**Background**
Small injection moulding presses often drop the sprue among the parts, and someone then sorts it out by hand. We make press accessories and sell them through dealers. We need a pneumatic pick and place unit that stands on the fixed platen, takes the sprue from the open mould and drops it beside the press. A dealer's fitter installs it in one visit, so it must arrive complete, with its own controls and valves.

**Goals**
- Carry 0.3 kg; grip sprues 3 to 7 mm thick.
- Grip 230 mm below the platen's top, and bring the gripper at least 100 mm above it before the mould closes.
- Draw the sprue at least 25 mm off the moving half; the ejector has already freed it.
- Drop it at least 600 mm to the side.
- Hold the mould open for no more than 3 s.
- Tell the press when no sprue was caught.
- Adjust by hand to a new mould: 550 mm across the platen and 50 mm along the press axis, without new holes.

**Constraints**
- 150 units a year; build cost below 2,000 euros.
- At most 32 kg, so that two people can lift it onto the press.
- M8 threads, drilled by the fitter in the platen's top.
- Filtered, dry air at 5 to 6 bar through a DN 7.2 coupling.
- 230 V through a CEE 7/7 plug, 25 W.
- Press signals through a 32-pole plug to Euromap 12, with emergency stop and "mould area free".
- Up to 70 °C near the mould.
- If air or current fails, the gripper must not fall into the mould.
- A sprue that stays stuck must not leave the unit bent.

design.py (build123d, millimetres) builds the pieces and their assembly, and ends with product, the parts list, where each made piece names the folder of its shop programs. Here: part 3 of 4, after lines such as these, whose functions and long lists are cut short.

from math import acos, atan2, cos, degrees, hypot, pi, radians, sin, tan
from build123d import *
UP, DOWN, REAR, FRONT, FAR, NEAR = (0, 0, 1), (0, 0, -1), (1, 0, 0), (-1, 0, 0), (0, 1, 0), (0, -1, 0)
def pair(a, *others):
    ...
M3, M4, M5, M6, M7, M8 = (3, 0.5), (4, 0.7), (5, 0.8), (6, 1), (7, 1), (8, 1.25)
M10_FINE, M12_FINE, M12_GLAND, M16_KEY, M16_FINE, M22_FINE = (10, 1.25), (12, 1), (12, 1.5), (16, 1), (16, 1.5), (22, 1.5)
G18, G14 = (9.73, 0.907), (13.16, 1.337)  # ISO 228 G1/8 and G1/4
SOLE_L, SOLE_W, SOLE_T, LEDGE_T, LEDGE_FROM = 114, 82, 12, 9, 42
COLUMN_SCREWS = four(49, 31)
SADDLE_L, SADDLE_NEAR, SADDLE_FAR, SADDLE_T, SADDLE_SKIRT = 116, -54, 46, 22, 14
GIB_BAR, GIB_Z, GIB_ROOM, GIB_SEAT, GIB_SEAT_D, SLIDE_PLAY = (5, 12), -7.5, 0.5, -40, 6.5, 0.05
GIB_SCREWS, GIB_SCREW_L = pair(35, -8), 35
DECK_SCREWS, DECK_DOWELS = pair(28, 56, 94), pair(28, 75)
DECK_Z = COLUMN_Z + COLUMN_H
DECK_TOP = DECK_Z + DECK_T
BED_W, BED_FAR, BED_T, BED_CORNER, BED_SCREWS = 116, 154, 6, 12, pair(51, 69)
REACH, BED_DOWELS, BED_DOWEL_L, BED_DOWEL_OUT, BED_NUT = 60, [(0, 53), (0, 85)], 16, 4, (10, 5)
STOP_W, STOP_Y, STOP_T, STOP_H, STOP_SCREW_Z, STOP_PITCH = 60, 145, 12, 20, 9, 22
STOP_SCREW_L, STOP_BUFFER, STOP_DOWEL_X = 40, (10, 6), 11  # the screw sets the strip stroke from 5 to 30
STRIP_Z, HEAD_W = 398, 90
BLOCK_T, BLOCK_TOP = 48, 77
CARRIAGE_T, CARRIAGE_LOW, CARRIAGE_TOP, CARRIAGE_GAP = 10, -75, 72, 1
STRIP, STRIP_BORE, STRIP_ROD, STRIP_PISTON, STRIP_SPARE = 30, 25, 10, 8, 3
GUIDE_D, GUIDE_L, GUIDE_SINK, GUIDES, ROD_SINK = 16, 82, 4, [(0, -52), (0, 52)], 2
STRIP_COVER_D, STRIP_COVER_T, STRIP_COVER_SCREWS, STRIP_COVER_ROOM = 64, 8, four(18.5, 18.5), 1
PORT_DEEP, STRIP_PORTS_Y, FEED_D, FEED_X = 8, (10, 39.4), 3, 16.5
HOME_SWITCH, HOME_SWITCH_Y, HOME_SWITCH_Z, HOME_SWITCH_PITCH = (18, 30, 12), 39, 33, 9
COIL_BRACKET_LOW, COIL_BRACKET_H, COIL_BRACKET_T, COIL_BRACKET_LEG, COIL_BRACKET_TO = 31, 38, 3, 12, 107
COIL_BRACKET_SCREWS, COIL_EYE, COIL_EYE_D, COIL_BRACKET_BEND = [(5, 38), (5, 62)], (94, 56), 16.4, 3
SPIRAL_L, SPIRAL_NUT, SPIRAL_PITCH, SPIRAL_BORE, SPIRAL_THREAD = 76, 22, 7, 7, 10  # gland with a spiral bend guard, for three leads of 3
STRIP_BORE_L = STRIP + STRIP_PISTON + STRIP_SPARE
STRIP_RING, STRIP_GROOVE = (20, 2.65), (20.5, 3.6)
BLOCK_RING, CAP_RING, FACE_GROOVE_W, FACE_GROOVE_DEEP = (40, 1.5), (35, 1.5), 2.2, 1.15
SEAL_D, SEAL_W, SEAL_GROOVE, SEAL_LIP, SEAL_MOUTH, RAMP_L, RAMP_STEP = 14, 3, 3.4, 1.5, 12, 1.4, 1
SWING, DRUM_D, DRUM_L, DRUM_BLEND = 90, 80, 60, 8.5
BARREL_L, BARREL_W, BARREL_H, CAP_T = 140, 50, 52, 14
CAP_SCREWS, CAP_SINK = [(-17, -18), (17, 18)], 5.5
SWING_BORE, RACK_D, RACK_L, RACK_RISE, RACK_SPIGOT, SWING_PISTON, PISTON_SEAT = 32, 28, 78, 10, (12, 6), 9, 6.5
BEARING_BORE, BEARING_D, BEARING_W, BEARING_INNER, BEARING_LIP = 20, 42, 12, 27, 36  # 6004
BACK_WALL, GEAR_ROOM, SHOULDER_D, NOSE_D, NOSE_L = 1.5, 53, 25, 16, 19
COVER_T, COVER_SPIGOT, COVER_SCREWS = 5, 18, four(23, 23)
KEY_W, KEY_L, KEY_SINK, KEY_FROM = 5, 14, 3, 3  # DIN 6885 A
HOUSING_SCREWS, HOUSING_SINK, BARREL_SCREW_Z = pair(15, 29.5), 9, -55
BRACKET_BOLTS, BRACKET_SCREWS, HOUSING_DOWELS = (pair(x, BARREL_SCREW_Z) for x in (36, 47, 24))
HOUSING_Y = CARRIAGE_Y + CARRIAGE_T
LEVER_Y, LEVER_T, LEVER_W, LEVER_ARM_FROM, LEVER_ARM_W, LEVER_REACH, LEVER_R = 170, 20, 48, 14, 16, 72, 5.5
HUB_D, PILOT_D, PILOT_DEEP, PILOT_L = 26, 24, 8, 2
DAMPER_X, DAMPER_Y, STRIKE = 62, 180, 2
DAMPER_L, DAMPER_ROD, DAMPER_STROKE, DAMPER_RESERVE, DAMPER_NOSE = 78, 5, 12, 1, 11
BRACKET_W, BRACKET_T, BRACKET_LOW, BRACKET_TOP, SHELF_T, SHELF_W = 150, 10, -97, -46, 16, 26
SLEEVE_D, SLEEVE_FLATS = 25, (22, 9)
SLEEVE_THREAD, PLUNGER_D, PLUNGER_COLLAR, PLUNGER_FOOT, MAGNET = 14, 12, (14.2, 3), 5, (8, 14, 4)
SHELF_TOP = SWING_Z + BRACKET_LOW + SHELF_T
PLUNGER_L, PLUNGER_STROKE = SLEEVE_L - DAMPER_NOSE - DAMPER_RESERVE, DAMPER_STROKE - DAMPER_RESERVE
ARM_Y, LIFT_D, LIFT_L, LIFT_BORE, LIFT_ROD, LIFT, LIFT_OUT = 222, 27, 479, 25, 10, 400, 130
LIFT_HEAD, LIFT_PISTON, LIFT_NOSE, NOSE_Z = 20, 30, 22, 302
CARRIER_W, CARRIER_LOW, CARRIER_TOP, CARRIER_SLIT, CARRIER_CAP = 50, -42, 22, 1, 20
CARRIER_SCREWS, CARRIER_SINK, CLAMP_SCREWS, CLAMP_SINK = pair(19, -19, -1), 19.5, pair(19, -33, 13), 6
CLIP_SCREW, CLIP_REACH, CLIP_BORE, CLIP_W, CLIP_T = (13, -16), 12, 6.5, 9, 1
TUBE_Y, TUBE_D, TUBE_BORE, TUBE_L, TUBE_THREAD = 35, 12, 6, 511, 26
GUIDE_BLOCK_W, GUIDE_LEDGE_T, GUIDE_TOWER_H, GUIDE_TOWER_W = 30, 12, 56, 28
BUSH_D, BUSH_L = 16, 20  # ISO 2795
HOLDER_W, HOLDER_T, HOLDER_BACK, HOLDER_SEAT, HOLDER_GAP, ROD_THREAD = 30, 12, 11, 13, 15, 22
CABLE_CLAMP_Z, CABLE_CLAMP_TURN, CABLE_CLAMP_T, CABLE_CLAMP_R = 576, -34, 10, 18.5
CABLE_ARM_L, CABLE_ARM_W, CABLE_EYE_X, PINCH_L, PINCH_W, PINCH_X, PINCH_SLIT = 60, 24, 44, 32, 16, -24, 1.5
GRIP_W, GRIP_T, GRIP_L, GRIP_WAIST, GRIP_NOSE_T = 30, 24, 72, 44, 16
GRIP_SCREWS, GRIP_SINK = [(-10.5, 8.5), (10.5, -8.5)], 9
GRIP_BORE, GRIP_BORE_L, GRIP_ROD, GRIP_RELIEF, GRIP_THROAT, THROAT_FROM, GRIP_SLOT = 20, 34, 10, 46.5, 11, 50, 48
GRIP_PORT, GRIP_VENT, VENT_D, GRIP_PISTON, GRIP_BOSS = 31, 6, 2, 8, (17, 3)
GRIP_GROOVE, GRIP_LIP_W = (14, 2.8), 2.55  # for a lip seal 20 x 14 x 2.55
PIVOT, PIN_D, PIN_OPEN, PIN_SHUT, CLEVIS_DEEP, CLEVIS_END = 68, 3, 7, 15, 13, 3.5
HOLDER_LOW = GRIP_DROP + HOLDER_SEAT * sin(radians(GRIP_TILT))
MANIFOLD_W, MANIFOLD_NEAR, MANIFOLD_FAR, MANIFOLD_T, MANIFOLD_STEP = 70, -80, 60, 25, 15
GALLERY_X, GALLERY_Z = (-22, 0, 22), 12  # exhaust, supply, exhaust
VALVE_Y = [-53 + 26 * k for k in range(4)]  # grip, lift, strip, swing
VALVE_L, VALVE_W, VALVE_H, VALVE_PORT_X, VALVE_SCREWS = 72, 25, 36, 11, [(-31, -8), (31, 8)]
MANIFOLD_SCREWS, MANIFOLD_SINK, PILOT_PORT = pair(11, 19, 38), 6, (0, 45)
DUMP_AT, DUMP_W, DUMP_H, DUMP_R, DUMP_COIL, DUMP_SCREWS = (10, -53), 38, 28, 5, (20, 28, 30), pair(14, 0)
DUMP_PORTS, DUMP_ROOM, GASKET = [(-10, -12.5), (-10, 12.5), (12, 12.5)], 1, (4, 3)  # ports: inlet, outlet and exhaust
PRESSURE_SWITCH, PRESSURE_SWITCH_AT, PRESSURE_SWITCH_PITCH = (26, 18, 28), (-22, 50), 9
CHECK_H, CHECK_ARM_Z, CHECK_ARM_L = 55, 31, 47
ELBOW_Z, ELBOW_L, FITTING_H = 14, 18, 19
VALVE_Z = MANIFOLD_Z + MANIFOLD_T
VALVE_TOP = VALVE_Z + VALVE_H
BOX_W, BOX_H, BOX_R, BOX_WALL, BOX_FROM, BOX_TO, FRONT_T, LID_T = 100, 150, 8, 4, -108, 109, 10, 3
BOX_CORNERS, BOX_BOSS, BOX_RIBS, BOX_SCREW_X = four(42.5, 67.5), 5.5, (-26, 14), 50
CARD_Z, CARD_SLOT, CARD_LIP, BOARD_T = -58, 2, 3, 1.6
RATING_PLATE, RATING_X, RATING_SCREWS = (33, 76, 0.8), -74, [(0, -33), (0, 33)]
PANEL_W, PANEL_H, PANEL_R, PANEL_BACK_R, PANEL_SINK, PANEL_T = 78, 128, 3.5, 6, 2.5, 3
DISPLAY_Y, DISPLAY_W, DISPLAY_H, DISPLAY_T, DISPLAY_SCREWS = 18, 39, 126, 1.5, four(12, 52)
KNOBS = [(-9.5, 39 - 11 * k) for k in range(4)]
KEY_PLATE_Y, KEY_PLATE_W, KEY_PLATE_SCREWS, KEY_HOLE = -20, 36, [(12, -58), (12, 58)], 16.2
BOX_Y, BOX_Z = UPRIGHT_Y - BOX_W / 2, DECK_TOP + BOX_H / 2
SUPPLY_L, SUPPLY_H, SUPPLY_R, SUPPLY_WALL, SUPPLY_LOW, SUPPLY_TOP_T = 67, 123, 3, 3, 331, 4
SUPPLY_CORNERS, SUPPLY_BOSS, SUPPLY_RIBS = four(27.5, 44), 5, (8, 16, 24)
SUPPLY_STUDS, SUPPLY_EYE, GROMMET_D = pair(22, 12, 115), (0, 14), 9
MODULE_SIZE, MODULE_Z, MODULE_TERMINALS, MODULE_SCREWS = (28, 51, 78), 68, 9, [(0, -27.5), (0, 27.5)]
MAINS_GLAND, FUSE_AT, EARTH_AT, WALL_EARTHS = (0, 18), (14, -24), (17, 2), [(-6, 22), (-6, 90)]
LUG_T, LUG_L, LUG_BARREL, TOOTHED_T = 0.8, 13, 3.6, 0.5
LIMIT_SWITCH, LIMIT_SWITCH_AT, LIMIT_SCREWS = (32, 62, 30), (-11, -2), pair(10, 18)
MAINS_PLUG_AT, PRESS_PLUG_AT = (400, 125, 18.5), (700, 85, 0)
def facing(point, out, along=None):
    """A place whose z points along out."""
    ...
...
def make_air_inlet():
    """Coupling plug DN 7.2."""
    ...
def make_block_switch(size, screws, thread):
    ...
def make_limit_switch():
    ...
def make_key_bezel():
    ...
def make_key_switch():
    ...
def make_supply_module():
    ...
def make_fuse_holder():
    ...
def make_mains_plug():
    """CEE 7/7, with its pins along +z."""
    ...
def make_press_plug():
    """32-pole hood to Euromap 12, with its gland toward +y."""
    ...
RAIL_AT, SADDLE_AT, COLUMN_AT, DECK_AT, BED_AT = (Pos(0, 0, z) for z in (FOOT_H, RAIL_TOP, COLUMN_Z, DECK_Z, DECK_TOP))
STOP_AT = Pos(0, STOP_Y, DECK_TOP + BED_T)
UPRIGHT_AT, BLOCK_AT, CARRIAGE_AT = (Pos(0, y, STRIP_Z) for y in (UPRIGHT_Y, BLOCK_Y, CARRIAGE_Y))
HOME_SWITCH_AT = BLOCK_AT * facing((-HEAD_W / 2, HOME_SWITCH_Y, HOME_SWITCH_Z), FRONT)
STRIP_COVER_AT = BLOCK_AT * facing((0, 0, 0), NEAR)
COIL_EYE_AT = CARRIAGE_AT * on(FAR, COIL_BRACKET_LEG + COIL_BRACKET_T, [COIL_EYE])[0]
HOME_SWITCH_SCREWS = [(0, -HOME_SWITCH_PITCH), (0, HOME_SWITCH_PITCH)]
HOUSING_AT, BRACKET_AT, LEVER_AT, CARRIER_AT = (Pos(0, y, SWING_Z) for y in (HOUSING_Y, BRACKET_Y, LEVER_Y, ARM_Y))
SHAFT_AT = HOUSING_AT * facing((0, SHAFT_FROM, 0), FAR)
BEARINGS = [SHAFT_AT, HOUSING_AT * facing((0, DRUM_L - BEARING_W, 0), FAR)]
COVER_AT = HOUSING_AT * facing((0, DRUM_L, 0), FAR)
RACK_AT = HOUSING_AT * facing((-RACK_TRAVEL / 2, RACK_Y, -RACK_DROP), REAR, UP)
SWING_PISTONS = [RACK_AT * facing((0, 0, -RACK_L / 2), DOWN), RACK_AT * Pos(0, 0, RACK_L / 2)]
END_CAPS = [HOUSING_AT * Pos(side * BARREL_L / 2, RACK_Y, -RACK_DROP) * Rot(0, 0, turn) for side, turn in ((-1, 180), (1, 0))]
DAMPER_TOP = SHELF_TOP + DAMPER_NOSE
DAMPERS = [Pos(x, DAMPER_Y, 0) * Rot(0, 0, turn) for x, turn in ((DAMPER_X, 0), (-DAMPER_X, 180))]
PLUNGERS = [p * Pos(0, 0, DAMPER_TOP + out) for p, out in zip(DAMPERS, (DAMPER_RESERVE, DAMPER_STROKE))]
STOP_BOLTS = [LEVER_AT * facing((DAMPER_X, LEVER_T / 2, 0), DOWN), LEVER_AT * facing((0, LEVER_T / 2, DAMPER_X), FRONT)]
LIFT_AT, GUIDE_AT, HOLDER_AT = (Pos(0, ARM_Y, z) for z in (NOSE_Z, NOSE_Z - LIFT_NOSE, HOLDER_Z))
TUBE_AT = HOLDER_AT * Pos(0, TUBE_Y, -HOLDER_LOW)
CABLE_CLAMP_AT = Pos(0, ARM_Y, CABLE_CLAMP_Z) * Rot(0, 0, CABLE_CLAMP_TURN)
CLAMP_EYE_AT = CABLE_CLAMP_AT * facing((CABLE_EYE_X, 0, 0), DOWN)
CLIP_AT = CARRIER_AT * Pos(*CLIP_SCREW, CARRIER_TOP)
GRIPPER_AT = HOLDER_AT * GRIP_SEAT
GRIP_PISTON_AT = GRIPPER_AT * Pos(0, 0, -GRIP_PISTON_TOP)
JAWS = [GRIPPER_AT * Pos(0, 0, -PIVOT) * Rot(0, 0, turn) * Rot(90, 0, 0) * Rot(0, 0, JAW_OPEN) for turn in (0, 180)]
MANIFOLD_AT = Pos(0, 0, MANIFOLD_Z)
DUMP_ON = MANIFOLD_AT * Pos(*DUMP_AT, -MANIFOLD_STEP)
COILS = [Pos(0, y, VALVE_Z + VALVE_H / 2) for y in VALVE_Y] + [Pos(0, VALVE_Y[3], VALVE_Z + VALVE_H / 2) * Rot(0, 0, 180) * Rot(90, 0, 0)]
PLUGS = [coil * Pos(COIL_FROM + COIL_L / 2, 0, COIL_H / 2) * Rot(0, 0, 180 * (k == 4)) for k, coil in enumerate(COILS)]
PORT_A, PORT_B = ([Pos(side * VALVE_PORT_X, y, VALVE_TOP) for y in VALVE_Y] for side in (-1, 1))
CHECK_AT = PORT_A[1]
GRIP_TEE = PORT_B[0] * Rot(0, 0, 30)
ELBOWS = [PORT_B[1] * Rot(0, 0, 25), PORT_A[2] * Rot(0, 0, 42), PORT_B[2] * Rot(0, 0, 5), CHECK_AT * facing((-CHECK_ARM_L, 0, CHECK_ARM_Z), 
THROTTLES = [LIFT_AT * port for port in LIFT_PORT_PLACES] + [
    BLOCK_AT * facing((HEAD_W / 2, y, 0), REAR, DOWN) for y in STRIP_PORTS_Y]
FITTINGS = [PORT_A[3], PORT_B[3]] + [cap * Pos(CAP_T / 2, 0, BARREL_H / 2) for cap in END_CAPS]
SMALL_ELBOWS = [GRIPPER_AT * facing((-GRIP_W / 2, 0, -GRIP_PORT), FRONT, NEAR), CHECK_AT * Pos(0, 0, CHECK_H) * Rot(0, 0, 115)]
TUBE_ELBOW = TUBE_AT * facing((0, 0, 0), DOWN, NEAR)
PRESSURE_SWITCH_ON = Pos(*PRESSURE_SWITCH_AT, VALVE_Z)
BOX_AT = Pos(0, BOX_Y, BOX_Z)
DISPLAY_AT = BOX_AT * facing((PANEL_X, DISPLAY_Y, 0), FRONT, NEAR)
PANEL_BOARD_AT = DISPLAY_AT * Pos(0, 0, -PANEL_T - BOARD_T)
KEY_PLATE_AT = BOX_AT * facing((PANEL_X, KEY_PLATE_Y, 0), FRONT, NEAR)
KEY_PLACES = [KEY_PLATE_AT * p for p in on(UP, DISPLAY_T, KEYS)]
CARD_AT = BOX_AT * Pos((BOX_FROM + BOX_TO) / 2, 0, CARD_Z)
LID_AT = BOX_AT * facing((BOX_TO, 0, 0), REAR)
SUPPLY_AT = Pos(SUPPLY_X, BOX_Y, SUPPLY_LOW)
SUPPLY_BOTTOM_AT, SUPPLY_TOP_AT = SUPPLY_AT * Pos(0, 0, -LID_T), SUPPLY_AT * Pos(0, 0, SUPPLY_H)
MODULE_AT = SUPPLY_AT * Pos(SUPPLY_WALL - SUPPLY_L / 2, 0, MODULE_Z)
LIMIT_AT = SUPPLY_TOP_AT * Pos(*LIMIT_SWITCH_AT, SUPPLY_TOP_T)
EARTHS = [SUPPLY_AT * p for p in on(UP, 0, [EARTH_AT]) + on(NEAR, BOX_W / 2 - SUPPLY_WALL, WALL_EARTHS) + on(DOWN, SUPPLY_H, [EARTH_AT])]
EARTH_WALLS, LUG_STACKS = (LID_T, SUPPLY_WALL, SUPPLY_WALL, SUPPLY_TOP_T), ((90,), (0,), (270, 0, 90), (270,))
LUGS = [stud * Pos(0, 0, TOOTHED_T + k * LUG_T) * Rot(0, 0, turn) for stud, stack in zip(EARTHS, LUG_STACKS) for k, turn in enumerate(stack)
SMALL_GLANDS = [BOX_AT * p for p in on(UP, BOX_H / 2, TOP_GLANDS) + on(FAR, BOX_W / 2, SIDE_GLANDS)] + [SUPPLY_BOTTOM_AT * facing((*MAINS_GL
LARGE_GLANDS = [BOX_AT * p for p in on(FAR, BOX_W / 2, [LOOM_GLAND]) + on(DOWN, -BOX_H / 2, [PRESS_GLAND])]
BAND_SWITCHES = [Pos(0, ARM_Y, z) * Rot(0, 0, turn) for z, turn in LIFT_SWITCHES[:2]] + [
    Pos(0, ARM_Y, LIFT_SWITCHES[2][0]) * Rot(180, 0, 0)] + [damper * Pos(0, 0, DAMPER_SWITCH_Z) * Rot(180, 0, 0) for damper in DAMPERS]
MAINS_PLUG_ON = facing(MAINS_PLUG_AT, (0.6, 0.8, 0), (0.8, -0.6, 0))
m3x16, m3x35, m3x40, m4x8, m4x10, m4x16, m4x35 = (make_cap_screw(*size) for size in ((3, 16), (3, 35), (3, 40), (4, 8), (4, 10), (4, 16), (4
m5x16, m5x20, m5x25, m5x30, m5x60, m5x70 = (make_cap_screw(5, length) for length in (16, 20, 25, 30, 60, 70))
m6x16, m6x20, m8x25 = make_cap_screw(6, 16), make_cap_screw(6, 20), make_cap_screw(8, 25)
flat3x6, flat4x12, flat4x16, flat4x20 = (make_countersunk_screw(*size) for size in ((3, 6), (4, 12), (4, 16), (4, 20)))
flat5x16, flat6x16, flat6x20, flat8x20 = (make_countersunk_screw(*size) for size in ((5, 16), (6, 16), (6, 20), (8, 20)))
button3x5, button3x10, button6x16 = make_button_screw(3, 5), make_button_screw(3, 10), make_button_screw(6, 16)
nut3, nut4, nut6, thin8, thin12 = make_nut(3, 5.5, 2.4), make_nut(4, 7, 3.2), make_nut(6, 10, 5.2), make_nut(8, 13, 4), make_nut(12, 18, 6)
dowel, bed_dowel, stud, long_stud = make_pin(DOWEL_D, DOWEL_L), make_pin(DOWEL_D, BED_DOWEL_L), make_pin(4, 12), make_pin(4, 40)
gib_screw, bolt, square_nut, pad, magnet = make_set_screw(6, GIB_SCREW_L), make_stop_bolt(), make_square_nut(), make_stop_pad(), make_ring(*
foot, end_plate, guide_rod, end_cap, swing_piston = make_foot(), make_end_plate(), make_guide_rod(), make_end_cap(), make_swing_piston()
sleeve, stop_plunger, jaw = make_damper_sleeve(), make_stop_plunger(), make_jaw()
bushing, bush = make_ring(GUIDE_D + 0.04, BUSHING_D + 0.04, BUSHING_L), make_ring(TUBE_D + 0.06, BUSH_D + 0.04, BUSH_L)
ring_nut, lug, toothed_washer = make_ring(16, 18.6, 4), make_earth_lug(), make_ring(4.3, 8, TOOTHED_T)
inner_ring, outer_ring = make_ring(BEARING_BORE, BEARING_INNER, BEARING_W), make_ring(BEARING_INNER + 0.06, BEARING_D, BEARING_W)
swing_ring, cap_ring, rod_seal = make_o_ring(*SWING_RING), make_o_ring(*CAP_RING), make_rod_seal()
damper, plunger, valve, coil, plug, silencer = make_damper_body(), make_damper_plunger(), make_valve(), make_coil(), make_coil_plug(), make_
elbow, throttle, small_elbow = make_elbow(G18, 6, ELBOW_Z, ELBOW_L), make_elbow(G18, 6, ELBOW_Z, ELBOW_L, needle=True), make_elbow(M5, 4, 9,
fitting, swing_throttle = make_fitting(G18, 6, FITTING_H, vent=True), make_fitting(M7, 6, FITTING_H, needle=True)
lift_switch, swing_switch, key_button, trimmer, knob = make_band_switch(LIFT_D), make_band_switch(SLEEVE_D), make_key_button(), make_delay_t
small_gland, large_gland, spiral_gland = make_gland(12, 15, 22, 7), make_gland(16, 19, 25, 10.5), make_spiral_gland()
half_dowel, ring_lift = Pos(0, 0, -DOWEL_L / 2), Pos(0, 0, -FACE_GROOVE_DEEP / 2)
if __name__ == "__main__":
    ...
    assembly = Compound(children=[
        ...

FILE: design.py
        *[SADDLE_AT * p * gib_screw for p in on(NEAR, GIB_SEAT - GIB_SCREW_L, GIB_SCREWS)],  # Gib screw
        *[SADDLE_AT * p * nut6 for p in on(NEAR, SADDLE_NEAR, GIB_SCREWS)],  # Gib nut

        COLUMN_AT * make_column(),  # Column-1
        *[COLUMN_AT * p * m6x20 for p in on(UP, LEDGE_T, COLUMN_SCREWS)],  # Column screw
        *[p * half_dowel * dowel for p in on(UP, DECK_Z, DECK_DOWELS)],  # Deck dowel
        DECK_AT * make_deck(),  # Deck-1
        *[p * flat6x20 for p in on(UP, DECK_TOP, DECK_SCREWS)],  # Deck screw
        UPRIGHT_AT * make_upright(),  # Upright-1
        *[p * flat6x20 for p in on(DOWN, DECK_Z, UPRIGHT_FEET)],  # Upright screw

        BED_AT * make_bed_plate(),  # Bed plate-1
        *[BED_AT * p * m6x16 for p in on(UP, BED_T, BED_SCREWS)],  # Bed screw
        *[DECK_AT * p * square_nut for p in on(UP, 0, BED_SCREWS)],  # Bed nut
        *[BED_AT * p * bed_dowel for p in on(UP, -BED_DOWEL_OUT, BED_DOWELS)],  # Bed dowel
        *[BED_AT * p * flat6x16 for p in on(DOWN, 0, BLOCK_FEET)],  # Block foot screw
        BLOCK_AT * make_strip_block(),  # Strip block-1
        STRIP_COVER_AT * make_strip_cover(),  # Strip cover-1
        *[STRIP_COVER_AT * p * flat4x16 for p in on(UP, STRIP_COVER_T, STRIP_COVER_SCREWS)],  # Strip cover screw
        STRIP_COVER_AT * make_bumper(),  # Strip bumper-1
        *[BLOCK_AT * p * bushing for p in on(FAR, 0, GUIDES) + on(NEAR, BLOCK_T, GUIDES)],  # Strip bush
        STRIP_COVER_AT * ring_lift * make_o_ring(*BLOCK_RING),  # Block O-ring-1
        BLOCK_AT * facing((0, STRIP_BORE_L + SEAL_LIP + SEAL_GROOVE, 0), NEAR) * rod_seal,  # Strip rod seal-1
        BLOCK_AT * facing((0, 0, 0), FAR) * make_strip_piston(),  # Strip piston-1
        BLOCK_AT * facing((0, STRIP_PISTON / 2, 0), FAR) * make_o_ring(*STRIP_RING),  # Strip O-ring-1
        HOME_SWITCH_AT * make_block_switch(HOME_SWITCH, HOME_SWITCH_SCREWS, M3),  # Strip switch-1
        *[HOME_SWITCH_AT * p * make_cap_screw(3, 20) for p in on(UP, HOME_SWITCH[2], HOME_SWITCH_SCREWS)],  # Strip switch screw
        *[BED_AT * p * dowel for p in on(UP, 0, STOP_DOWELS)],  # Stop dowel
        STOP_AT * make_stop_block(),  # Stop block-1
        *[STOP_AT * p * m5x25 for p in on(UP, STOP_H, pair(STOP_PITCH, 0))],  # Stop block screw
        STOP_AT * facing((0, HOUSING_Y + STRIP + STOP_BUFFER[1] - STOP_Y, STOP_SCREW_Z), FAR) * make_buffer_screw(),  # Strip stop screw-1
        STOP_AT * facing((0, STOP_T / 2, STOP_SCREW_Z), FAR) * make_nut(6, 10, 3),  # Strip stop nut-1

        CARRIAGE_AT * make_carriage(),  # Carriage-1
        *[CARRIAGE_AT * p * guide_rod for p in on(FAR, GUIDE_SINK - GUIDE_L, GUIDES)],  # Guide rod
        *[CARRIAGE_AT * p * flat8x20 for p in on(FAR, CARRIAGE_T, GUIDES)],  # Guide rod screw
        CARRIAGE_AT * facing((0, CARRIAGE_T, 0), FAR) * flat5x16,  # Piston screw-1
        CARRIAGE_AT * make_coil_bracket(),  # Coil bracket-1
        *[CARRIAGE_AT * p * m4x10 for p in on(REAR, HEAD_W / 2 + COIL_BRACKET_T, COIL_BRACKET_SCREWS)],  # Coil bracket screw
        COIL_EYE_AT * spiral_gland,  # Coil gland-1
        COIL_EYE_AT * facing((0, 0, -COIL_BRACKET_T), DOWN) * make_nut(16, 22, 5),  # Coil gland nut-1
        *[HOUSING_AT * p * half_dowel * dowel for p in on(FAR, 0, HOUSING_DOWELS)],  # Housing dowel
        HOUSING_AT * make_swing_housing(),  # Swing housing-1
        *[HOUSING_AT * p * m5x60 for p in on(FAR, DRUM_L - HOUSING_SINK, HOUSING_SCREWS)],  # Housing screw
        RACK_AT * make_rack(),  # Rack-1
        *[p * swing_piston for p in SWING_PISTONS],  # Swing piston
        *[p * Pos(0, 0, SWING_PISTON / 2) * swing_ring for p in SWING_PISTONS],  # Swing O-ring
        *[p * end_cap for p in END_CAPS],  # End cap
        *[p * facing((0, 0, 0), FRONT) * ring_lift * cap_ring for p in END_CAPS],  # Cap O-ring
        *[cap * p * m5x16 for cap in END_CAPS for p in on(REAR, CAP_T - CAP_SINK, CAP_SCREWS)],  # End cap screw
        *[p * outer_ring for p in BEARINGS],  # Bearing outer ring
        *[p * inner_ring for p in BEARINGS],  # Bearing inner ring
        SHAFT_AT * make_pinion_shaft(),  # Pinion shaft-1
        COVER_AT * make_bearing_cover(),  # Bearing cover-1
        COVER_AT * facing((0, 0, -BEARING_W), DOWN) * make_circlip(),  # Circlip-1
        *[COVER_AT * p * flat4x12 for p in on(UP, COVER_T, COVER_SCREWS)],  # Cover screw
        BRACKET_AT * make_damper_bracket(),  # Damper bracket-1
        *[BRACKET_AT * p * m5x70 for p in on(FAR, BRACKET_T, BRACKET_BOLTS)],  # Bracket bolt
        *[BRACKET_AT * p * m5x20 for p in on(FAR, BRACKET_T, BRACKET_SCREWS)],  # Bracket screw
        *[p * Pos(0, 0, DAMPER_TOP) * damper for p in DAMPERS],  # Damper
        *[p * plunger for p in PLUNGERS],  # Damper plunger
        *[p * stop_plunger for p in PLUNGERS],  # Stop plunger
        *[p * Pos(0, 0, PLUNGER_FOOT - MAGNET[2]) * magnet for p in PLUNGERS],  # Plunger magnet
        *[p * Pos(0, 0, PLUNGER_L) * pad for p in PLUNGERS],  # Stop pad
        *[p * Pos(0, 0, SHELF_TOP) * sleeve for p in DAMPERS],  # Damper sleeve
        *[p * swing_switch for p in BAND_SWITCHES[3:]],  # Swing switch
        *[p * swing_throttle for p in FITTINGS[2:]],  # Swing throttle

        SHAFT_AT * facing((NOSE_D / 2 - KEY_SINK, 0, KEY_Z), REAR, UP) * make_key(),  # Key-1
        LEVER_AT * make_stop_lever(),  # Stop lever-1
        LEVER_AT * facing((0, LEVER_T - PILOT_DEEP, 0), FAR) * make_ring(6.6, 22, 2),  # Shaft washer-1
        LEVER_AT * facing((0, LEVER_T - PILOT_DEEP + 2, 0), FAR) * button6x16,  # Shaft screw-1
        *[p * Pos(0, 0, -STRIKE - BOLT_HEAD) * bolt for p in STOP_BOLTS],  # Stop bolt
        *[p * Pos(0, 0, -LEVER_ARM_FROM) * thin8 for p in STOP_BOLTS],  # Stop bolt nut
        CARRIER_AT * make_carrier(),  # Carrier-1
        *[CARRIER_AT * p * m5x20 for p in on(FAR, -CARRIER_SLIT / 2 - CARRIER_SINK - 1, CARRIER_SCREWS)],  # Carrier screw
        CARRIER_AT * make_carrier_cap(),  # Carrier cap-1
        *[CARRIER_AT * p * m5x25 for p in on(FAR, CARRIER_CAP - CLAMP_SINK, CLAMP_SCREWS)],  # Clamp screw
        CLIP_AT * make_lead_clip(),  # Lead clip-1
        CLIP_AT * Pos(0, 0, CLIP_T) * m4x8,  # Clip screw-1
        LIFT_AT * make_lift_barrel(),  # Lift barrel-1
        GUIDE_AT * make_guide_block(),  # Guide block-1
        GUIDE_AT * Pos(0, 0, GUIDE_LEDGE_T) * make_nut(22, 27, 8),  # Nose nut-1
        *[GUIDE_AT * Pos(0, TUBE_Y, z) * bush for z in (0, GUIDE_TOWER_H - BUSH_L)],  # Guide bush
        CABLE_CLAMP_AT * make_cable_clamp(),  # Cable clamp-1
        CABLE_CLAMP_AT * facing((PINCH_X, -PINCH_W / 2, CABLE_CLAMP_T / 2), NEAR) * m4x16,  # Pinch screw-1
        CLAMP_EYE_AT * spiral_gland,  # Clamp gland-1
        *[p * lift_switch for p in BAND_SWITCHES[:3]],  # Lift switch
        *[p * throttle for p in THROTTLES[:2]],  # Lift throttle

        HOLDER_AT * make_lift_rod(),  # Lift rod-1
        HOLDER_AT * make_nut(10, 16, 5),  # Rod nut-1
        HOLDER_AT * make_holder(),  # Holder-1
        TUBE_AT * make_guide_tube(),  # Guide tube-1
        HOLDER_AT * Pos(0, TUBE_Y, 0) * thin12,  # Tube nut-1
        TUBE_AT * Pos(0, 0, TUBE_L) * make_fitting(M7, 6, 16),  # Tube fitting-1
        TUBE_ELBOW * make_elbow(M7, 4, 9, 13),  # Tube elbow-1
        GRIPPER_AT * make_gripper_body(),  # Gripper body-1
        SMALL_ELBOWS[0] * small_elbow,  # Gripper elbow-1
        *[GRIPPER_AT * p * m3x16 for p in on(UP, GRIP_SINK, GRIP_SCREWS)],  # Gripper screw
        GRIPPER_AT * Pos(0, 0, -GRIP_BORE_L - SEAL_LIP - SEAL_GROOVE) * rod_seal,  # Gripper rod seal-1
        GRIP_PISTON_AT * make_gripper_piston(),  # Gripper piston-1
        GRIP_PISTON_AT * Pos(0, 0, (-GRIP_PISTON - GRIP_LIP_W) / 2) * make_ring(GRIP_GROOVE[0] - 0.2, GRIP_BORE + 0.6, GRIP_LIP_W),  # Gripper piston seal-1
        GRIP_PISTON_AT * make_gripper_spring(),  # Gripper spring-1
        GRIP_PISTON_AT * facing((0, -GRIP_ROD / 2, CLEVIS_PIN), FAR) * make_pin(PIN_D, GRIP_ROD),  # Drive pin-1
        GRIPPER_AT * facing((0, -GRIP_NOSE_T / 2, -PIVOT), FAR) * make_pin(PIN_D, GRIP_NOSE_T),  # Pivot pin-1
        *[p * jaw for p in JAWS],  # Jaw

        MANIFOLD_AT * make_manifold(),  # Manifold-1
        *[p * m5x30 for p in on(UP, VALVE_Z - MANIFOLD_SINK, MANIFOLD_SCREWS)],  # Manifold screw
        *[MANIFOLD_AT * p * silencer for p in on(NEAR, MANIFOLD_NEAR, pair(GALLERY_X[2], GALLERY_Z))],  # Silencer
        MANIFOLD_AT * facing((0, MANIFOLD_NEAR, GALLERY_Z), NEAR) * make_air_inlet(),  # Air inlet-1
        MANIFOLD_AT * facing((0, MANIFOLD_FAR, GALLERY_Z), FAR) * make_blanking_plug(G14),  # Gallery plug-1
        DUMP_ON * make_dump_valve(),  # Dump valve-1
        *[DUMP_ON * p * m4x35 for p in on(DOWN, -DUMP_H, DUMP_SCREWS)],  # Dump valve screw
        DUMP_ON * Pos(0, 0, -GASKET[1]) * make_dump_gasket(),  # Dump gasket-1
        *[Pos(0, y, VALVE_Z) * valve for y in VALVE_Y[:3]],  # Valve
        Pos(0, VALVE_Y[3], VALVE_Z) * valve,  # Swing valve-1
        *[p * m3x40 for p in on(UP, VALVE_TOP - 2.5, VALVE_FIXINGS)],  # Valve screw
        *[p * coil for p in COILS[:3]],  # Coil
        *[p * coil for p in COILS[3:]],  # Swing coil
        *[p * plug for p in PLUGS[:3]],  # Coil plug
        *[p * plug for p in PLUGS[3:]],  # Swing coil plug
        PORT_A[0] * make_blanking_plug(G18),  # Blanking plug-1
        GRIP_TEE * make_elbow(G18, 6, ELBOW_Z, ELBOW_L, branch=True),  # Tee-1
        CHECK_AT * make_check_valve(),  # Check valve-1
        *[p * elbow for p in ELBOWS],  # Elbow
        *[p * throttle for p in THROTTLES[2:]],  # Strip throttle
        *[p * fitting for p in FITTINGS[:2]],  # Valve fitting
        SMALL_ELBOWS[1] * small_elbow,  # Pilot elbow-1
        Pos(*PILOT_PORT, VALVE_Z) * make_fitting(M5, 4, 16),  # Pilot fitting-1
        PRESSURE_SWITCH_ON * make_block_switch(PRESSURE_SWITCH, pair(PRESSURE_SWITCH_PITCH, 0), M3),  # Pressure switch-1
        *[p * m3x35 for p in on(UP, VALVE_Z + PRESSURE_SWITCH[2], PRESSURE_SWITCH_SCREWS)],  # Pressure switch screw

        BOX_AT * make_control_sleeve(),  # Control sleeve-1
        *[p * flat5x16 for p in on(DOWN, DECK_Z, moved(BOX_FEET, 0, BOX_Y))],  # Box screw
        BOX_AT * Pos(BOX_FROM, 0, 0) * make_control_front(),  # Control front-1
        *[BOX_AT * p * flat4x20 for p in on(FRONT, BOX_FROM - FRONT_T, BOX_CORNERS)],  # Front screw
        DISPLAY_AT * make_display_plate(),  # Display plate-1
        PANEL_BOARD_AT * make_panel_board(),  # Panel board-1
        *[DISPLAY_AT * p * button3x10 for p in on(UP, DISPLAY_T, DISPLAY_SCREWS)],  # Display screw
        *[PANEL_BOARD_AT * p * nut3 for p in on(DOWN, 0, DISPLAY_SCREWS)],  # Display nut
        *[PANEL_BOARD_AT * p * trimmer for p in on(DOWN, 0, seen_from_front(KNOBS))],  # Delay trimmer
        *[PANEL_BOARD_AT * p * knob for p in on(UP, BOARD_T, seen_from_front(KNOBS))],  # Delay knob
        KEY_PLATE_AT * make_key_plate(),  # Key plate-1
        *[KEY_PLATE_AT * p * button3x5 for p in on(UP, DISPLAY_T, seen_from_front(KEY_PLATE_SCREWS))],  # Key plate screw
        KEY_PLACES[0] * key_button,  # Stop key-1
        KEY_PLACES[1] * key_button,  # Reset key-1
        *[p * key_button for p in KEY_PLACES[2:4]],  # Green key
        KEY_PLACES[4] * make_key_switch(),  # Key switch-1
        KEY_PLACES[4] * make_key_bezel(),  # Key bezel-1
        *[p * facing((0, 0, -DISPLAY_T - PANEL_T), DOWN) * ring_nut for p in KEY_PLACES],  # Key nut
        CARD_AT * make_sequence_board(),  # Sequence board-1
        BOX_AT * Pos(RATING_X, 0, BOX_H / 2) * make_rating_plate(),  # Rating plate-1
        *[BOX_AT * p * button3x5 for p in on(UP, BOX_H / 2 + RATING_PLATE[2], moved(RATING_SCREWS, RATING_X, 0))],  # Rating plate screw
        *[p * small_gland for p in SMALL_GLANDS[:-1]],  # Small gland
        SMALL_GLANDS[-1] * small_gland,  # Mains gland-1
        *[p * large_gland for p in LARGE_GLANDS],  # Large gland
        LID_AT * make_rear_lid(),  # Rear lid-1
        *[LID_AT * p * flat4x12 for p in on(UP, LID_T, BOX_CORNERS)],  # Lid screw
        *[LID_AT * p * stud for p in on(UP, 0, LID_STUDS)],  # Lid stud
        *[LID_AT * p * nut4 for p in on(UP, LID_T + SUPPLY_WALL, LID_STUDS)],  # Stud nut
        LID_AT * Pos(*LID_EYE[0], 0) * make_grommet(GROMMET_D, LID_T, SUPPLY_WALL + 1.5),  # Grommet-1
        SUPPLY_AT * make_supply_sleeve(),  # Supply sleeve-1
        MODULE_AT * make_supply_module(),  # Supply module-1
        *[SUPPLY_AT * p * flat3x6 for p in on(FRONT, -SUPPLY_L / 2, moved(MODULE_SCREWS, 0, MODULE_Z))],  # Module screw
        SUPPLY_TOP_AT * make_supply_top(),  # Supply top-1
        SUPPLY_BOTTOM_AT * make_supply_bottom(),  # Supply bottom-1
        *[SUPPLY_AT * p * flat4x12 for p in on(UP, SUPPLY_H + SUPPLY_TOP_T, SUPPLY_CORNERS) + on(DOWN, -LID_T, SUPPLY_CORNERS)],  # Supply screw
        SUPPLY_BOTTOM_AT * facing((*FUSE_AT, 0), DOWN) * make_fuse_holder(),  # Fuse holder-1
        *[SUPPLY_AT * p * thin12 for p in on(UP, 0, [MAINS_GLAND, FUSE_AT])],  # Lock nut
        *[p * Pos(0, 0, -wall) * stud for p, wall in zip(EARTHS, EARTH_WALLS)],  # Earth stud
        *[p * toothed_washer for p in EARTHS],  # Earth washer
        *[p * lug for p in LUGS],  # Earth lug
        *[p * Pos(0, 0, TOOTHED_T + len(stack) * LUG_T) * nut4 for p, stack in zip(EARTHS, LUG_STACKS)],  # Earth nut
        LIMIT_AT * make_limit_switch(),  # Limit switch-1
        *[LIMIT_AT * p * long_stud for p in on(UP, -SUPPLY_TOP_T, LIMIT_SCREWS)],  # Parking stud
        *[LIMIT_AT * p * nut4 for p in on(UP, LIMIT_SWITCH[2], LIMIT_SCREWS)],  # Parking nut
        MAINS_PLUG_ON * make_mains_plug(),  # Mains plug-1
        Pos(PRESS_PLUG_AT) * make_press_plug(),  # Press plug-1
    ])

    # ------------------------------------------------------------ pieces

    def made(name, material, finish, **more):
        return {name: {"folder": name.lower().replace(" ", "_"), "material": material, "finish": finish, **more}}

    def bought(name, what, finish=None, material=None, grams=None, threads=None, **more):
        return {name: {key: value for key, value in dict(bought=what, finish=finish, material=material, grams=grams, threads=threads, **more).items() if value}}

    def thread(male, size, start, end):
        return {"male": male, "d": size[0], "pitch": size[1], "from": list(start), "to": list(end)}

    def stem(size, length=None):
        return [thread(True, size, (0, 0, 0), (0, 0, -(length or STEM_L[size])))]

    def socket(size, places, depth):
        return [thread(False, size, p.position, (p * Pos(0, 0, -depth)).position) for p in places]

    def screw(name, size):
        return bought(name, size, "blackened steel")

    ALU, CAST, STEEL = "aluminium 6061-T6", "aluminium A356", "steel C45"

    RED, OLIVE, BLACK, GREY, BEIGE = "#8e1f2b paint", "#77704a paint", "#1b1c20 paint", "#c3c1b6 paint", "#b0a77e paint"
    LIFT_CYLINDER = "round air cylinder ISO 6432, 25 bore, 400 stroke, nose M22x1.5, hard-chromed rod of cold-drawn C45, rod end M10x1.25, air cushions of 0.97 J, magnet piston, 10 bar"
    DAMPER = "hydraulic shock absorber M16x1.5, 12 stroke, 15 J, without cap"
    VALVE = "5/2 solenoid valve G1/8, spring return, with manifold gasket, coil 24 V 2.5 W and plug"
    SWING_VALVE = "5/3 solenoid valve G1/8, spring centred with all ports shut, with manifold gasket, two coils 24 V 2.5 W and plugs"
    SWITCH, ROD_SEAL = "two-wire reed cylinder switch 24 V 100 mA with band clip for {}", "rod lip seal 10x14x3"
    SPIRAL_GLAND = "cable gland M16x1.5 with spiral bend guard and an insert for leads of 3"
    THROTTLE, FITTING, SMALL_ELBOW = "exhaust throttle elbow G1/8 for hose 6", "push-in fitting G1/8 for hose 6, with a push-button vent", "push-in elbow M5 for hose 4"
    SMALL_GLAND, STUD, DOWEL = "GLAND M12", "STUD M4x12", "ISO2338 5x12"
    VALVE_PORTS = socket(G18, on(UP, VALVE_H, pair(VALVE_PORT_X, 0)), PORT_DEEP)

    # Each body's pieces, with the number of copies
    frame = [
        (2, made("Foot", CAST, OLIVE)), (4, bought("Rail dowel", DOWEL)),
        (1, made("Rail", STEEL, "#3c3d44 blackened steel")), (8, screw("Rail screw", "ISO4762 M8x25")),
        (2, made("End plate", "mild steel S235", "blackened steel")), (4, screw("End plate screw", "ISO10642 M6x20")),
        (1, bought("Mains plug", "mains plug CEE 7/7 250 V 16 A", "#dcdcd6 plastic", "PVC", 50)),
        (1, bought("Press plug", "32-pole plug to Euromap 12", "#8f9390 paint", "aluminium A380", 330))]
    head = [
        (1, made("Saddle", STEEL, "#4a342b blackened steel")), (1, made("Gib", "brass C360", "brass")),
        (2, screw("Gib screw", "ISO4026 M6x35")), (2, screw("Gib nut", "ISO4032 M6")),
        (1, made("Column", CAST, OLIVE)), (4, bought("Column screw", "ISO4762 M6x20")), (2, bought("Deck dowel", DOWEL)),
        (1, made("Deck", ALU, RED)), (4, screw("Deck screw", "ISO10642 M6x20")),
        (1, made("Upright", ALU, OLIVE)), (2, screw("Upright screw", "ISO10642 M6x20")),
        (1, made("Manifold", ALU, "#a3a39c aluminium")), (4, screw("Manifold screw", "ISO4762 M5x30")),
        (2, bought("Silencer", "sintered silencer G1/4", "bronze", "sintered bronze", 22, stem(G14, 8))),
        (1, bought("Air inlet", "coupling plug DN 7.2 G1/4", "brass", "brass C360", 24, stem(G14, 8))),
        (1, bought("Gallery plug", "blanking plug G1/4", "nickel", "brass C360", 12, stem(G14))),
        (1, bought("Dump valve", "3/2 soft-start and dump solenoid valve, normally shut, flanged with O-rings, coil 24 V 2.5 W", "black plastic", "aluminium A380", 160)),
        (2, screw("Dump valve screw", "ISO4762 M4x35")), (1, bought("Dump gasket", "self-adhesive EPDM foam strip 4 x 3", "black rubber", "foam")),
        (3, bought("Valve", VALVE, "#8d8f94 paint", "aluminium A380", 140, VALVE_PORTS)), (1, bought("Swing valve", SWING_VALVE, "#8d8f94 paint", "aluminium A380", 140, VALVE_PORTS)),
        (8, bought("Valve screw", "ISO4762 M3x40")),
        (3, bought("Coil", VALVE, "black plastic", "PA6-GF30", 85)), (3, bought("Coil plug", VALVE, "#2b2b2e plastic", "PA6-GF30", 20)),
        (2, bought("Swing coil", SWING_VALVE, "black plastic", "PA6-GF30", 85)), (2, bought("Swing coil plug", SWING_VALVE, "#2b2b2e plastic", "PA6-GF30", 20)),
        (1, bought("Blanking plug", "blanking plug G1/8", "blackened steel", "brass C360", 4, stem(G18))),
        (1, bought("Tee", "push-in tee G1/8 for hoses 6 and 4, with a 1.2 orifice in its stem", "black plastic", "brass C360", 16, stem(G18))),
        (1, bought("Check valve", "piloted check valve G1/8, pilot M5, with a push-button vent on the lift's side", "nickel", "brass C360", 110,
                   stem(G18) + socket(M5, [Pos(0, 0, CHECK_H)], 7) + socket(G18, [facing((-CHECK_ARM_L, 0, CHECK_ARM_Z), FRONT)], PORT_DEEP))),
        (4, bought("Elbow", "push-in elbow G1/8 for hose 6", "black plastic", "brass C360", 13, stem(G18))),
        (2, bought("Valve fitting", FITTING, "nickel", "brass C360", 16, stem(G18))),
        (1, bought("Pilot elbow", SMALL_ELBOW, "black plastic", "brass C360", 5, stem(M5))),
        (1, bought("Pilot fitting", "push-in fitting M5 for hose 4", "nickel", "brass C360", 4, stem(M5))),
        (1, bought("Pressure switch", "pressure switch 1 to 8 bar 24 V, push-in port 4", "black plastic", "PBT-GF30", 35)), (2, screw("Pressure switch screw", "ISO4762 M3x35")),
        (1, made("Control sleeve", "aluminium 6063-T6", BEIGE)), (4, screw("Box screw", "ISO10642 M5x16")),
        (1, made("Control front", ALU, "#b3ad8e paint")), (4, screw("Front screw", "ISO10642 M4x20")),
        (1, made("Display plate", "aluminium 5052-H32", BLACK)), (1, made("Panel board", "FR4", "green")),
        (4, screw("Display screw", "ISO7380 M3x10")), (4, bought("Display nut", "ISO4032 M3")),
        (4, bought("Delay trimmer", "potentiometer ACP CA9-V10 10k, long life, with a through rotor", "#2a4fb0 plastic", "PA6", 0.6)),
        (4, bought("Delay knob", "plug-in shaft with knob for ACP CA9", "white plastic", "PA6", 0.7)),
        (1, made("Key plate", "aluminium 5052-H32", "#a9a9a2 paint")), (2, bought("Key plate screw", "ISO7380 M3x5")),
        (1, bought("Stop key", "latching push button 18 x 24, two positive break contacts 24 V 2 A", "#c8242c plastic", "PC", 10, stem(M16_KEY, 12))),
        (1, bought("Reset key", "push button 18 x 24, 24 V 1 A", "#c8242c plastic", "PC", 10, stem(M16_KEY, 12))),
        (2, bought("Green key", "push button 18 x 24, 24 V 1 A", "#0f7a55 plastic", "PC", 10, stem(M16_KEY, 12))),
        (1, bought("Key switch", "key switch 16 mm, 24 V 2 A", "chrome", "zinc", 22, stem(M16_KEY, 12))), (1, bought("Key bezel", "bezel 18 x 24 for a hole of 16", "black plastic", "PC", 1)),
        (5, bought("Key nut", "slotted ring nut M16x1", "black plastic", "PA6", 1, socket(M16_KEY, [Pos(0, 0, 4)], 4))),
        (1, made("Sequence board", "FR4", "green")),
        (1, made("Rating plate", "aluminium 5052-H32", "aluminium")), (2, bought("Rating plate screw", "ISO7380 M3x5")),
        (8, bought("Small gland", SMALL_GLAND, "#9fa3a3 plastic")), (2, bought("Large gland", "GLAND M16", "#9fa3a3 plastic")),
        (1, made("Rear lid", "aluminium 5052-H32", BEIGE)), (4, screw("Lid screw", "ISO10642 M4x12")),
        (4, bought("Lid stud", STUD)), (4, bought("Stud nut", "ISO4032 M4")),
        (1, bought("Grommet", f"grommet for a hole of {GROMMET_D} in a wall of {LID_T}", "black rubber", "rubber NBR")),  # its long head also lines the hole of the supply sleeve
        (1, made("Supply sleeve", "aluminium 6063-T6", "#29292c paint")),
        (1, bought("Supply module", "enclosed power supply 230 V to 24 V 1.1 A 25 W, with overload and thermal cut-out", "aluminium", "aluminium 5052-H32", 200, socket(M3, on(FRONT, 0, MODULE_SCREWS), 6))),
        (2, screw("Module screw", "ISO10642 M3x6")),
        (1, made("Supply top", "aluminium 5052-H32", "#29292c paint")), (1, made("Supply bottom", "aluminium 5052-H32", "#29292c paint")), (8, screw("Supply screw", "ISO10642 M4x12")),
        (1, bought("Mains gland", SMALL_GLAND, "#9fa3a3 plastic")), (2, bought("Lock nut", "ISO4035 M12x1.5")),
        (1, bought("Fuse holder", "panel fuse holder 5x20 with fuse 250 V T1 A", "black plastic", "bakelite", 8, stem(M12_GLAND, 12))),
        # All studs are flush-head clinch studs. On the earth studs the toothed washer lies under the lugs, on a pad that is kept free of paint.
        (4, bought("Earth stud", STUD)), (6, bought("Earth lug", "ring terminal M4", "tin", "copper")),
        (4, bought("Earth washer", "toothed lock washer DIN 6798 A M4", "zinc steel", "spring steel")), (4, bought("Earth nut", "ISO4032 M4")),
        # The limit switch is parked on the supply box; in use it goes on the press, where the moving platen trips it
        (1, bought("Limit switch", "roller lever limit switch 24 V 1 A", "black plastic", "PA6-GF30", 110)),
        (2, bought("Parking stud", "STUD M4x40")), (2, bought("Parking nut", "ISO4032 M4"))]
    bed = [
        (1, made("Bed plate", "mild steel S235", "blackened steel")), (2, bought("Bed screw", "ISO4762 M6x16")), (2, bought("Bed dowel", "ISO2338 5x16")),
        (2, bought("Bed nut", "square nut DIN 557 M6", "zinc steel", STEEL, 3, socket(M6, [Pos(0, 0, BED_NUT[1])], BED_NUT[1]))),
        (1, made("Strip block", ALU, BLACK)), (4, screw("Block foot screw", "ISO10642 M6x16")),
        (1, made("Strip cover", ALU, "aluminium")), (4, screw("Strip cover screw", "ISO10642 M4x16")),
        (1, bought("Strip bumper", "urethane bumper disc 16x4, 90 Shore A", "black rubber", "TPU")),
        (4, bought("Strip bush", "wrapped bush 16x18x15, bronze with a PTFE lining", "bronze", "phosphor bronze")),
        (1, bought("Block O-ring", "ORING 40x1.5", material="rubber NBR")), (1, bought("Strip rod seal", ROD_SEAL, "black rubber", "rubber NBR")),
        (1, bought("Strip switch", "inductive block switch 24 V, range 4 on steel and 1.6 on aluminium", "#a9aaa4 plastic", "PBT-GF30", 20)), (2, screw("Strip switch screw", "ISO4762 M3x20")),
        (2, bought("Strip throttle", THROTTLE, "black plastic", "brass C360", 20, stem(G18))),
        (2, bought("Stop dowel", DOWEL)), (1, made("Stop block", ALU, RED)), (2, screw("Stop block screw", "ISO4762 M5x25")),
        (1, bought("Strip stop screw", "stop screw M6x40 with a urethane buffer 10x6", "blackened steel", STEEL, 9, [thread(True, M6, (0, 0, 0), (0, 0, STOP_SCREW_L))])),
        (1, screw("Strip stop nut", "ISO4035 M6"))]
    carriage = [
        (1, made("Strip piston", "stainless steel 303", "stainless steel")), (1, bought("Strip O-ring", "ORING 20x2.65", material="rubber NBR")),
        (1, made("Carriage", ALU, BLACK)), (2, made("Guide rod", "hardened shaft steel", "chrome")),
        (2, screw("Guide rod screw", "ISO10642 M8x20")), (1, screw("Piston screw", "ISO10642 M5x16")),
        (1, made("Coil bracket", "mild steel S235", RED)), (2, screw("Coil bracket screw", "ISO4762 M4x10")),
        (1, bought("Coil gland", SPIRAL_GLAND, "black plastic", "PA6", 12, stem(M16_FINE, SPIRAL_THREAD))),
        (1, bought("Coil gland nut", "gland lock nut M16x1.5", "black plastic", "PA6", 1, socket(M16_FINE, [Pos(0, 0, 5)], 5))), (2, bought("Housing dowel", DOWEL)),
        (1, made("Swing housing", ALU, GREY)), (2, screw("Housing screw", "ISO4762 M5x60")),
        (2, made("End cap", ALU, GREY)), (2, bought("Cap O-ring", "ORING 35x1.5", material="rubber NBR")), (4, screw("End cap screw", "ISO4762 M5x16")),
        (2, bought("Swing throttle", "straight exhaust throttle M7 for hose 6", "nickel", "brass C360", 10, stem(M7))),
        (1, bought("Circlip", "internal circlip DIN 472 42x1.75", "blackened steel", "spring steel", 5, flexible=True)),
        (2, bought("Bearing outer ring", "BEARING 6004")), (1, made("Bearing cover", ALU, GREY)), (4, screw("Cover screw", "ISO10642 M4x12")),
        (1, made("Damper bracket", ALU, BLACK, threads=socket(M16_FINE, DAMPER_HOLES, SHELF_T))), (2, screw("Bracket bolt", "ISO4762 M5x70")), (2, screw("Bracket screw", "ISO4762 M5x20")),
        (2, bought("Damper", DAMPER, "blackened steel", "stainless steel 304", 85, stem(M16_FINE, DAMPER_L - 8))),
        (2, made("Damper sleeve", ALU, "#c9c6b8 aluminium", threads=socket(M16_FINE, on(DOWN, 0, [(0, 0)]), SLEEVE_THREAD))),
        (2, bought("Swing switch", SWITCH.format(SLEEVE_D), "#cfcdb4 plastic", "PBT-GF30", 12))]
    rack = [
        (1, made("Rack", "alloy steel 42CrMo4", "steel")), (2, made("Swing piston", "acetal (POM)", "white plastic")),
        (2, bought("Swing O-ring", "ORING 27.3x2.65", material="rubber NBR"))]
    arm = [
        (1, made("Pinion shaft", "alloy steel 42CrMo4", "steel")), (2, bought("Bearing inner ring", "BEARING 6004")),
        (1, bought("Key", "parallel key DIN 6885 A 5x5x14", "steel", STEEL)), (1, made("Stop lever", ALU, BLACK, threads=socket(M8, STOP_BOLT_HOLES, LEVER_ARM_W))),
        (1, bought("Shaft washer", "large washer DIN 440 for M6", "zinc steel", "mild steel S235")), (1, screw("Shaft screw", "ISO7380 M6x16")),
        (2, bought("Stop bolt", "stop bolt M8x25 with a crowned, hardened hexagon head", "zinc steel", STEEL, 14, stem(M8, BOLT_L))), (2, bought("Stop bolt nut", "ISO4035 M8")),
        (1, made("Carrier", ALU, RED)), (4, screw("Carrier screw", "ISO4762 M5x20")), (1, made("Carrier cap", ALU, RED)), (4, screw("Clamp screw", "ISO4762 M5x25")),
        (1, bought("Lift barrel", LIFT_CYLINDER, "#b9bbbf aluminium", ALU, 370, stem(M22_FINE, LIFT_NOSE) + socket(G18, LIFT_PORT_PLACES, LIFT_PORT_DEEP))),
        (1, bought("Nose nut", "cylinder nose nut M22x1.5", "zinc steel", STEEL, 16, socket(M22_FINE, [Pos(0, 0, 8)], 8))),
        (1, bought("Lead clip", "P-clip 6.5 for M4", "black plastic", "PA6", 1)), (1, bought("Clip screw", "ISO4762 M4x8")),
        (1, made("Guide block", ALU, RED)), (2, bought("Guide bush", "sintered bronze bush 12x16x20", "bronze", "sintered bronze")),
        (1, made("Cable clamp", ALU, RED)), (1, screw("Pinch screw", "ISO4762 M4x16")), (1, bought("Clamp gland", SPIRAL_GLAND, "black plastic", "PA6", 12, stem(M16_FINE, SPIRAL_THREAD))),
        (3, bought("Lift switch", SWITCH.format(LIFT_D), "#cfcdb4 plastic", "PBT-GF30", 12)), (2, bought("Lift throttle", THROTTLE, "black plastic", "brass C360", 20, stem(G18)))]
    hand = [
        # Rod and tube spring back from a whole strip stroke with the jaws held fast: they yield at no less than 500 and 750 MPa
        (1, bought("Lift rod", LIFT_CYLINDER, "chrome", STEEL, 310, [thread(True, M10_FINE, (0, 0, ROD_THREAD - HOLDER_T), (0, 0, -HOLDER_T))])),
        (1, bought("Rod nut", "ISO4035 M10x1.25")),
        (1, made("Holder", ALU, RED, threads=socket(M12_FINE, [Pos(0, TUBE_Y, 0)], HOLDER_LOW) + socket(M10_FINE, [Location()], HOLDER_T))),
        (1, made("Guide tube", "alloy steel 42CrMo4", "chrome", threads=[thread(True, M12_FINE, (0, 0, 0), (0, 0, TUBE_THREAD))])),
        (1, bought("Tube nut", "ISO4035 M12x1")),
        (1, bought("Tube fitting", "push-in fitting M7 for hose 6", "nickel", "brass C360", 6, stem(M7))),
        (1, bought("Tube elbow", "push-in elbow M7 for hose 4", "black plastic", "brass C360", 6, stem(M7))),
        (1, made("Gripper body", ALU, "#c4c0b2 aluminium")), (2, screw("Gripper screw", "ISO4762 M3x16")),
        (1, bought("Gripper elbow", SMALL_ELBOW, "black plastic", "brass C360", 5, stem(M5))),
        (1, bought("Gripper rod seal", ROD_SEAL, "black rubber", "rubber NBR")),
        (1, made("Gripper spring", "spring steel", "steel")), (1, bought("Pivot pin", "hardened dowel pin ISO 8734 3x16", "steel", "bearing steel 100Cr6"))]
    gripper_piston = [
        (1, made("Gripper piston", "brass C360", "brass")), (1, bought("Gripper piston seal", "piston lip seal 20x14x2.55", "black rubber", "rubber NBR")),
        (1, bought("Drive pin", "hardened dowel pin ISO 8734 3x10", "steel", "bearing steel 100Cr6"))]
    singles = [
        (2, made("Jaw", "alloy steel 42CrMo4", "blackened steel")), (2, bought("Damper plunger", DAMPER, "#9b9c9e steel", STEEL, 6)),
        (2, made("Stop plunger", "stainless steel 303", "stainless steel")), (2, bought("Stop pad", "hardened seating pin DIN 6321 A 16x5", "steel", "tool steel O1", 11)),
        (2, bought("Plunger magnet", "ring magnet NdFeB 14x8x4, axial, 120 C", "nickel", STEEL, 3))]

    listed = frame + head + bed + carriage + rack + arm + hand + gripper_piston + singles
    COUNT = {name: count for count, piece in listed for name in piece}

    def every(*names):
        """All copies of these pieces; a copy's own name stands for itself."""
        return [copy for name in names for copy in ([f"{name}-{k + 1}" for k in range(COUNT[name])] if name in COUNT else [name])]

    def copies(pieces):
        return every(*(name for _, piece in pieces for name in piece))

    def joined(name, host, how):
        hosts = every(host)
        return [[copy, hosts[k * len(hosts) // COUNT[name]], how] for k, copy in enumerate(every(name))]

    # ------------------------------------------------------------ order of assembly

    def put(names, way=None, travel=40):
        step = {"put": every(*names.split(", "))}
        return {**step, "from": list(way), "travel": travel} if way else step

    def each(name, ways, travel=40):
        return [put(copy, way, travel) for copy, way in zip(every(name), ways)]

    def aside(name, steps, way, travel):
        return [{"group": name, "steps": steps}, put("@" + name, way, travel)]

    def earth(k, inward, *way_out):
        first, count = sum(map(len, LUG_STACKS[:k - 1])), len(LUG_STACKS[k - 1])
        stack = [f"Earth washer-{k}", *every("Earth lug")[first:first + count], f"Earth nut-{k}"]
        return [put(f"Earth stud-{k}", [-v for v in inward], 15)] + [{"put": [copy], "path": [[12 * v for v in inward], *way_out]} for copy in stack]

    def way_of(place, out=UP):
        return tuple(round(v, 5) for v in (place * Pos(out)).position - place.position)

    # Every screw and thread of carriage, arm and hand that has no lock nut goes in with medium thread locker; air threads with sealant.
    # The lift barrel is thin, and its piston runs through both clamps: the clamp screws are tightened crosswise to 2 N m, the pinch screw to 0.8 N m.
    GRIP_UP, GRIP_FAR = way_of(GRIPPER_AT, UP), way_of(GRIPPER_AT, FAR)
    order = [
        put("Foot-1"), put("Rail dowel-1, Rail dowel-2", UP), put("Rail", UP),
        *aside("far foot", [put("Foot-2"), put("Rail dowel-3, Rail dowel-4", UP)], DOWN, 20), put("Rail screw", UP),
        put("Saddle", FRONT, 130), put("Gib", FRONT, 130), put("Gib screw", NEAR), put("Gib nut", NEAR),
        *each("End plate", (FRONT, REAR)), *each("End plate screw", (FRONT, FRONT, REAR, REAR)),
        put("Column", UP), put("Column screw", UP, 200), put("Deck dowel", UP),
        *aside("deck", [put("Deck"), put("Upright", UP), put("Upright screw", DOWN)], UP, 40), put("Deck screw", UP, 200),
        {"group": "strip unit", "steps": [
            put("Strip block"), *each("Strip bush", (NEAR, NEAR, FAR, FAR)), put("Strip rod seal", NEAR, 60),
            *aside("strip piston", [put("Strip piston"), put("Strip O-ring", NEAR)], NEAR, 60), put("Block O-ring", NEAR),
            *aside("strip cover", [put("Strip cover"), put("Strip bumper", FAR)], NEAR, 30), put("Strip cover screw", NEAR),
            *aside("bed plate", [put("Bed plate"), put("Bed dowel", UP)], DOWN, 40), put("Block foot screw", DOWN), put("Strip switch", FRONT), put("Strip switch screw", FRONT)]},
        {"put": ["@strip unit"], "path": [[0, REACH / 2, 0], [0, 0, 200]]},
        put("Bed nut", DOWN, 15), put("Bed screw", UP, 60), put("Strip throttle", REAR),
        *aside("carriage", [
            put("Carriage"), put("Guide rod", NEAR), put("Guide rod screw", FAR), put("Housing dowel", FAR),
            put("Coil bracket", REAR), put("Coil bracket screw", REAR, 70)], FAR, 150),
        put("Piston screw", FAR, 80), *aside("strip stop", [put("Stop block"), put("Stop dowel", DOWN), put("Strip stop screw", NEAR, 50), put("Strip stop nut", FAR)], UP, 170), put("Stop block screw", UP),
        *aside("rotary actuator", [
            put("Swing housing"),
            # Each piston enters from its own end, so that no O-ring crosses the opening to the pinion
            *aside("rack", [put("Rack"), put("Swing piston-1", FRONT), put("Swing O-ring-1", FRONT)], FRONT, 120),
            *aside("rear piston", [put("Swing piston-2"), put("Swing O-ring-2", REAR)], REAR, 70),
            *aside("front cap", [put("End cap-1"), put("Cap O-ring-1", REAR)], FRONT, 30), *aside("rear cap", [put("End cap-2"), put("Cap O-ring-2", FRONT)], REAR, 30),
            *each("End cap screw", (FRONT, FRONT, REAR, REAR)), put("Swing throttle", UP),
            *aside("pinion", [put("Pinion shaft"), put("Bearing outer ring-1, Bearing inner ring-1", NEAR)], FAR, 70),
            *aside("cover", [put("Bearing cover"), put("Bearing outer ring-2, Bearing inner ring-2", NEAR), put("Circlip", NEAR, 10)], FAR, 50), put("Cover screw", FAR)], FAR, 70),
        put("Housing screw", FAR, 90),
        put("Damper bracket", FAR, 50), put("Bracket bolt, Bracket screw", FAR, 100),
        put("Damper, Damper plunger", DOWN, 60),
        *[step for k in (1, 2) for step in aside(f"stop sleeve {k}", [
            put(f"Damper sleeve-{k}"), *aside(f"plunger {k}", [put(f"Stop plunger-{k}"), put(f"Plunger magnet-{k}", DOWN)], DOWN, 100), put(f"Stop pad-{k}", UP)], UP, 40)],
        put("Swing switch", UP, 130), put("Coil gland", FAR), put("Coil gland nut", NEAR, 15),
        {"put": ["Key-1"], "path": [[5, 0, 0], [0, 40, 0]]},
        *aside("lever", [put("Stop lever"), *[step for k, way in ((1, DOWN), (2, FRONT)) for step in aside(f"stop bolt {k}", [put(f"Stop bolt-{k}"), put(f"Stop bolt nut-{k}", [-v for v in way])], way, 40)]], FAR, 40),
        put("Shaft washer", FAR), put("Shaft screw", FAR), put("Carrier", FAR), put("Carrier screw", FAR, 50), put("Lead clip", UP), put("Clip screw", UP),
        *aside("arm", [
            put("Lift barrel, Lift rod"), put("Lift switch-3", DOWN, 230), put("Nose nut", DOWN, 230),
            *aside("guide block", [put("Guide block"), *each("Guide bush", (DOWN, UP))], DOWN, 230),
            put("Cable clamp", UP, 220), put("Clamp gland", DOWN, 20), put("Pinch screw", way_of(CABLE_CLAMP_AT, NEAR)), put("Lift switch-1", UP, 80), put("Lift switch-2", UP, 80), *each("Lift throttle", map(way_of, THROTTLES[:2])),
            put("Rod nut", DOWN),
            *aside("hand", [
                put("Gripper body"), put("Gripper rod seal", GRIP_UP, 50),
                *aside("gripper piston", [put("Gripper piston"), put("Gripper piston seal", GRIP_UP)], GRIP_UP, 80),
                *each("Jaw", (REAR, FRONT)), put("Drive pin", GRIP_FAR), put("Pivot pin", GRIP_FAR),
                put("Gripper spring", GRIP_UP), put("Holder", GRIP_UP), put("Gripper screw", GRIP_UP), put("Gripper elbow", FRONT)], DOWN, 40)], FAR, 70),
        put("Carrier cap", FAR, 80), put("Clamp screw", FAR, 80),
        # The tube is turned in by its fitting's hexagon; both lock nuts are tightened with the arm raised, which lines up rod and tube
        put("Tube nut", FAR, 60), *aside("guide tube", [put("Guide tube"), put("Tube fitting", UP)], UP, 680), put("Tube elbow", DOWN, 12),
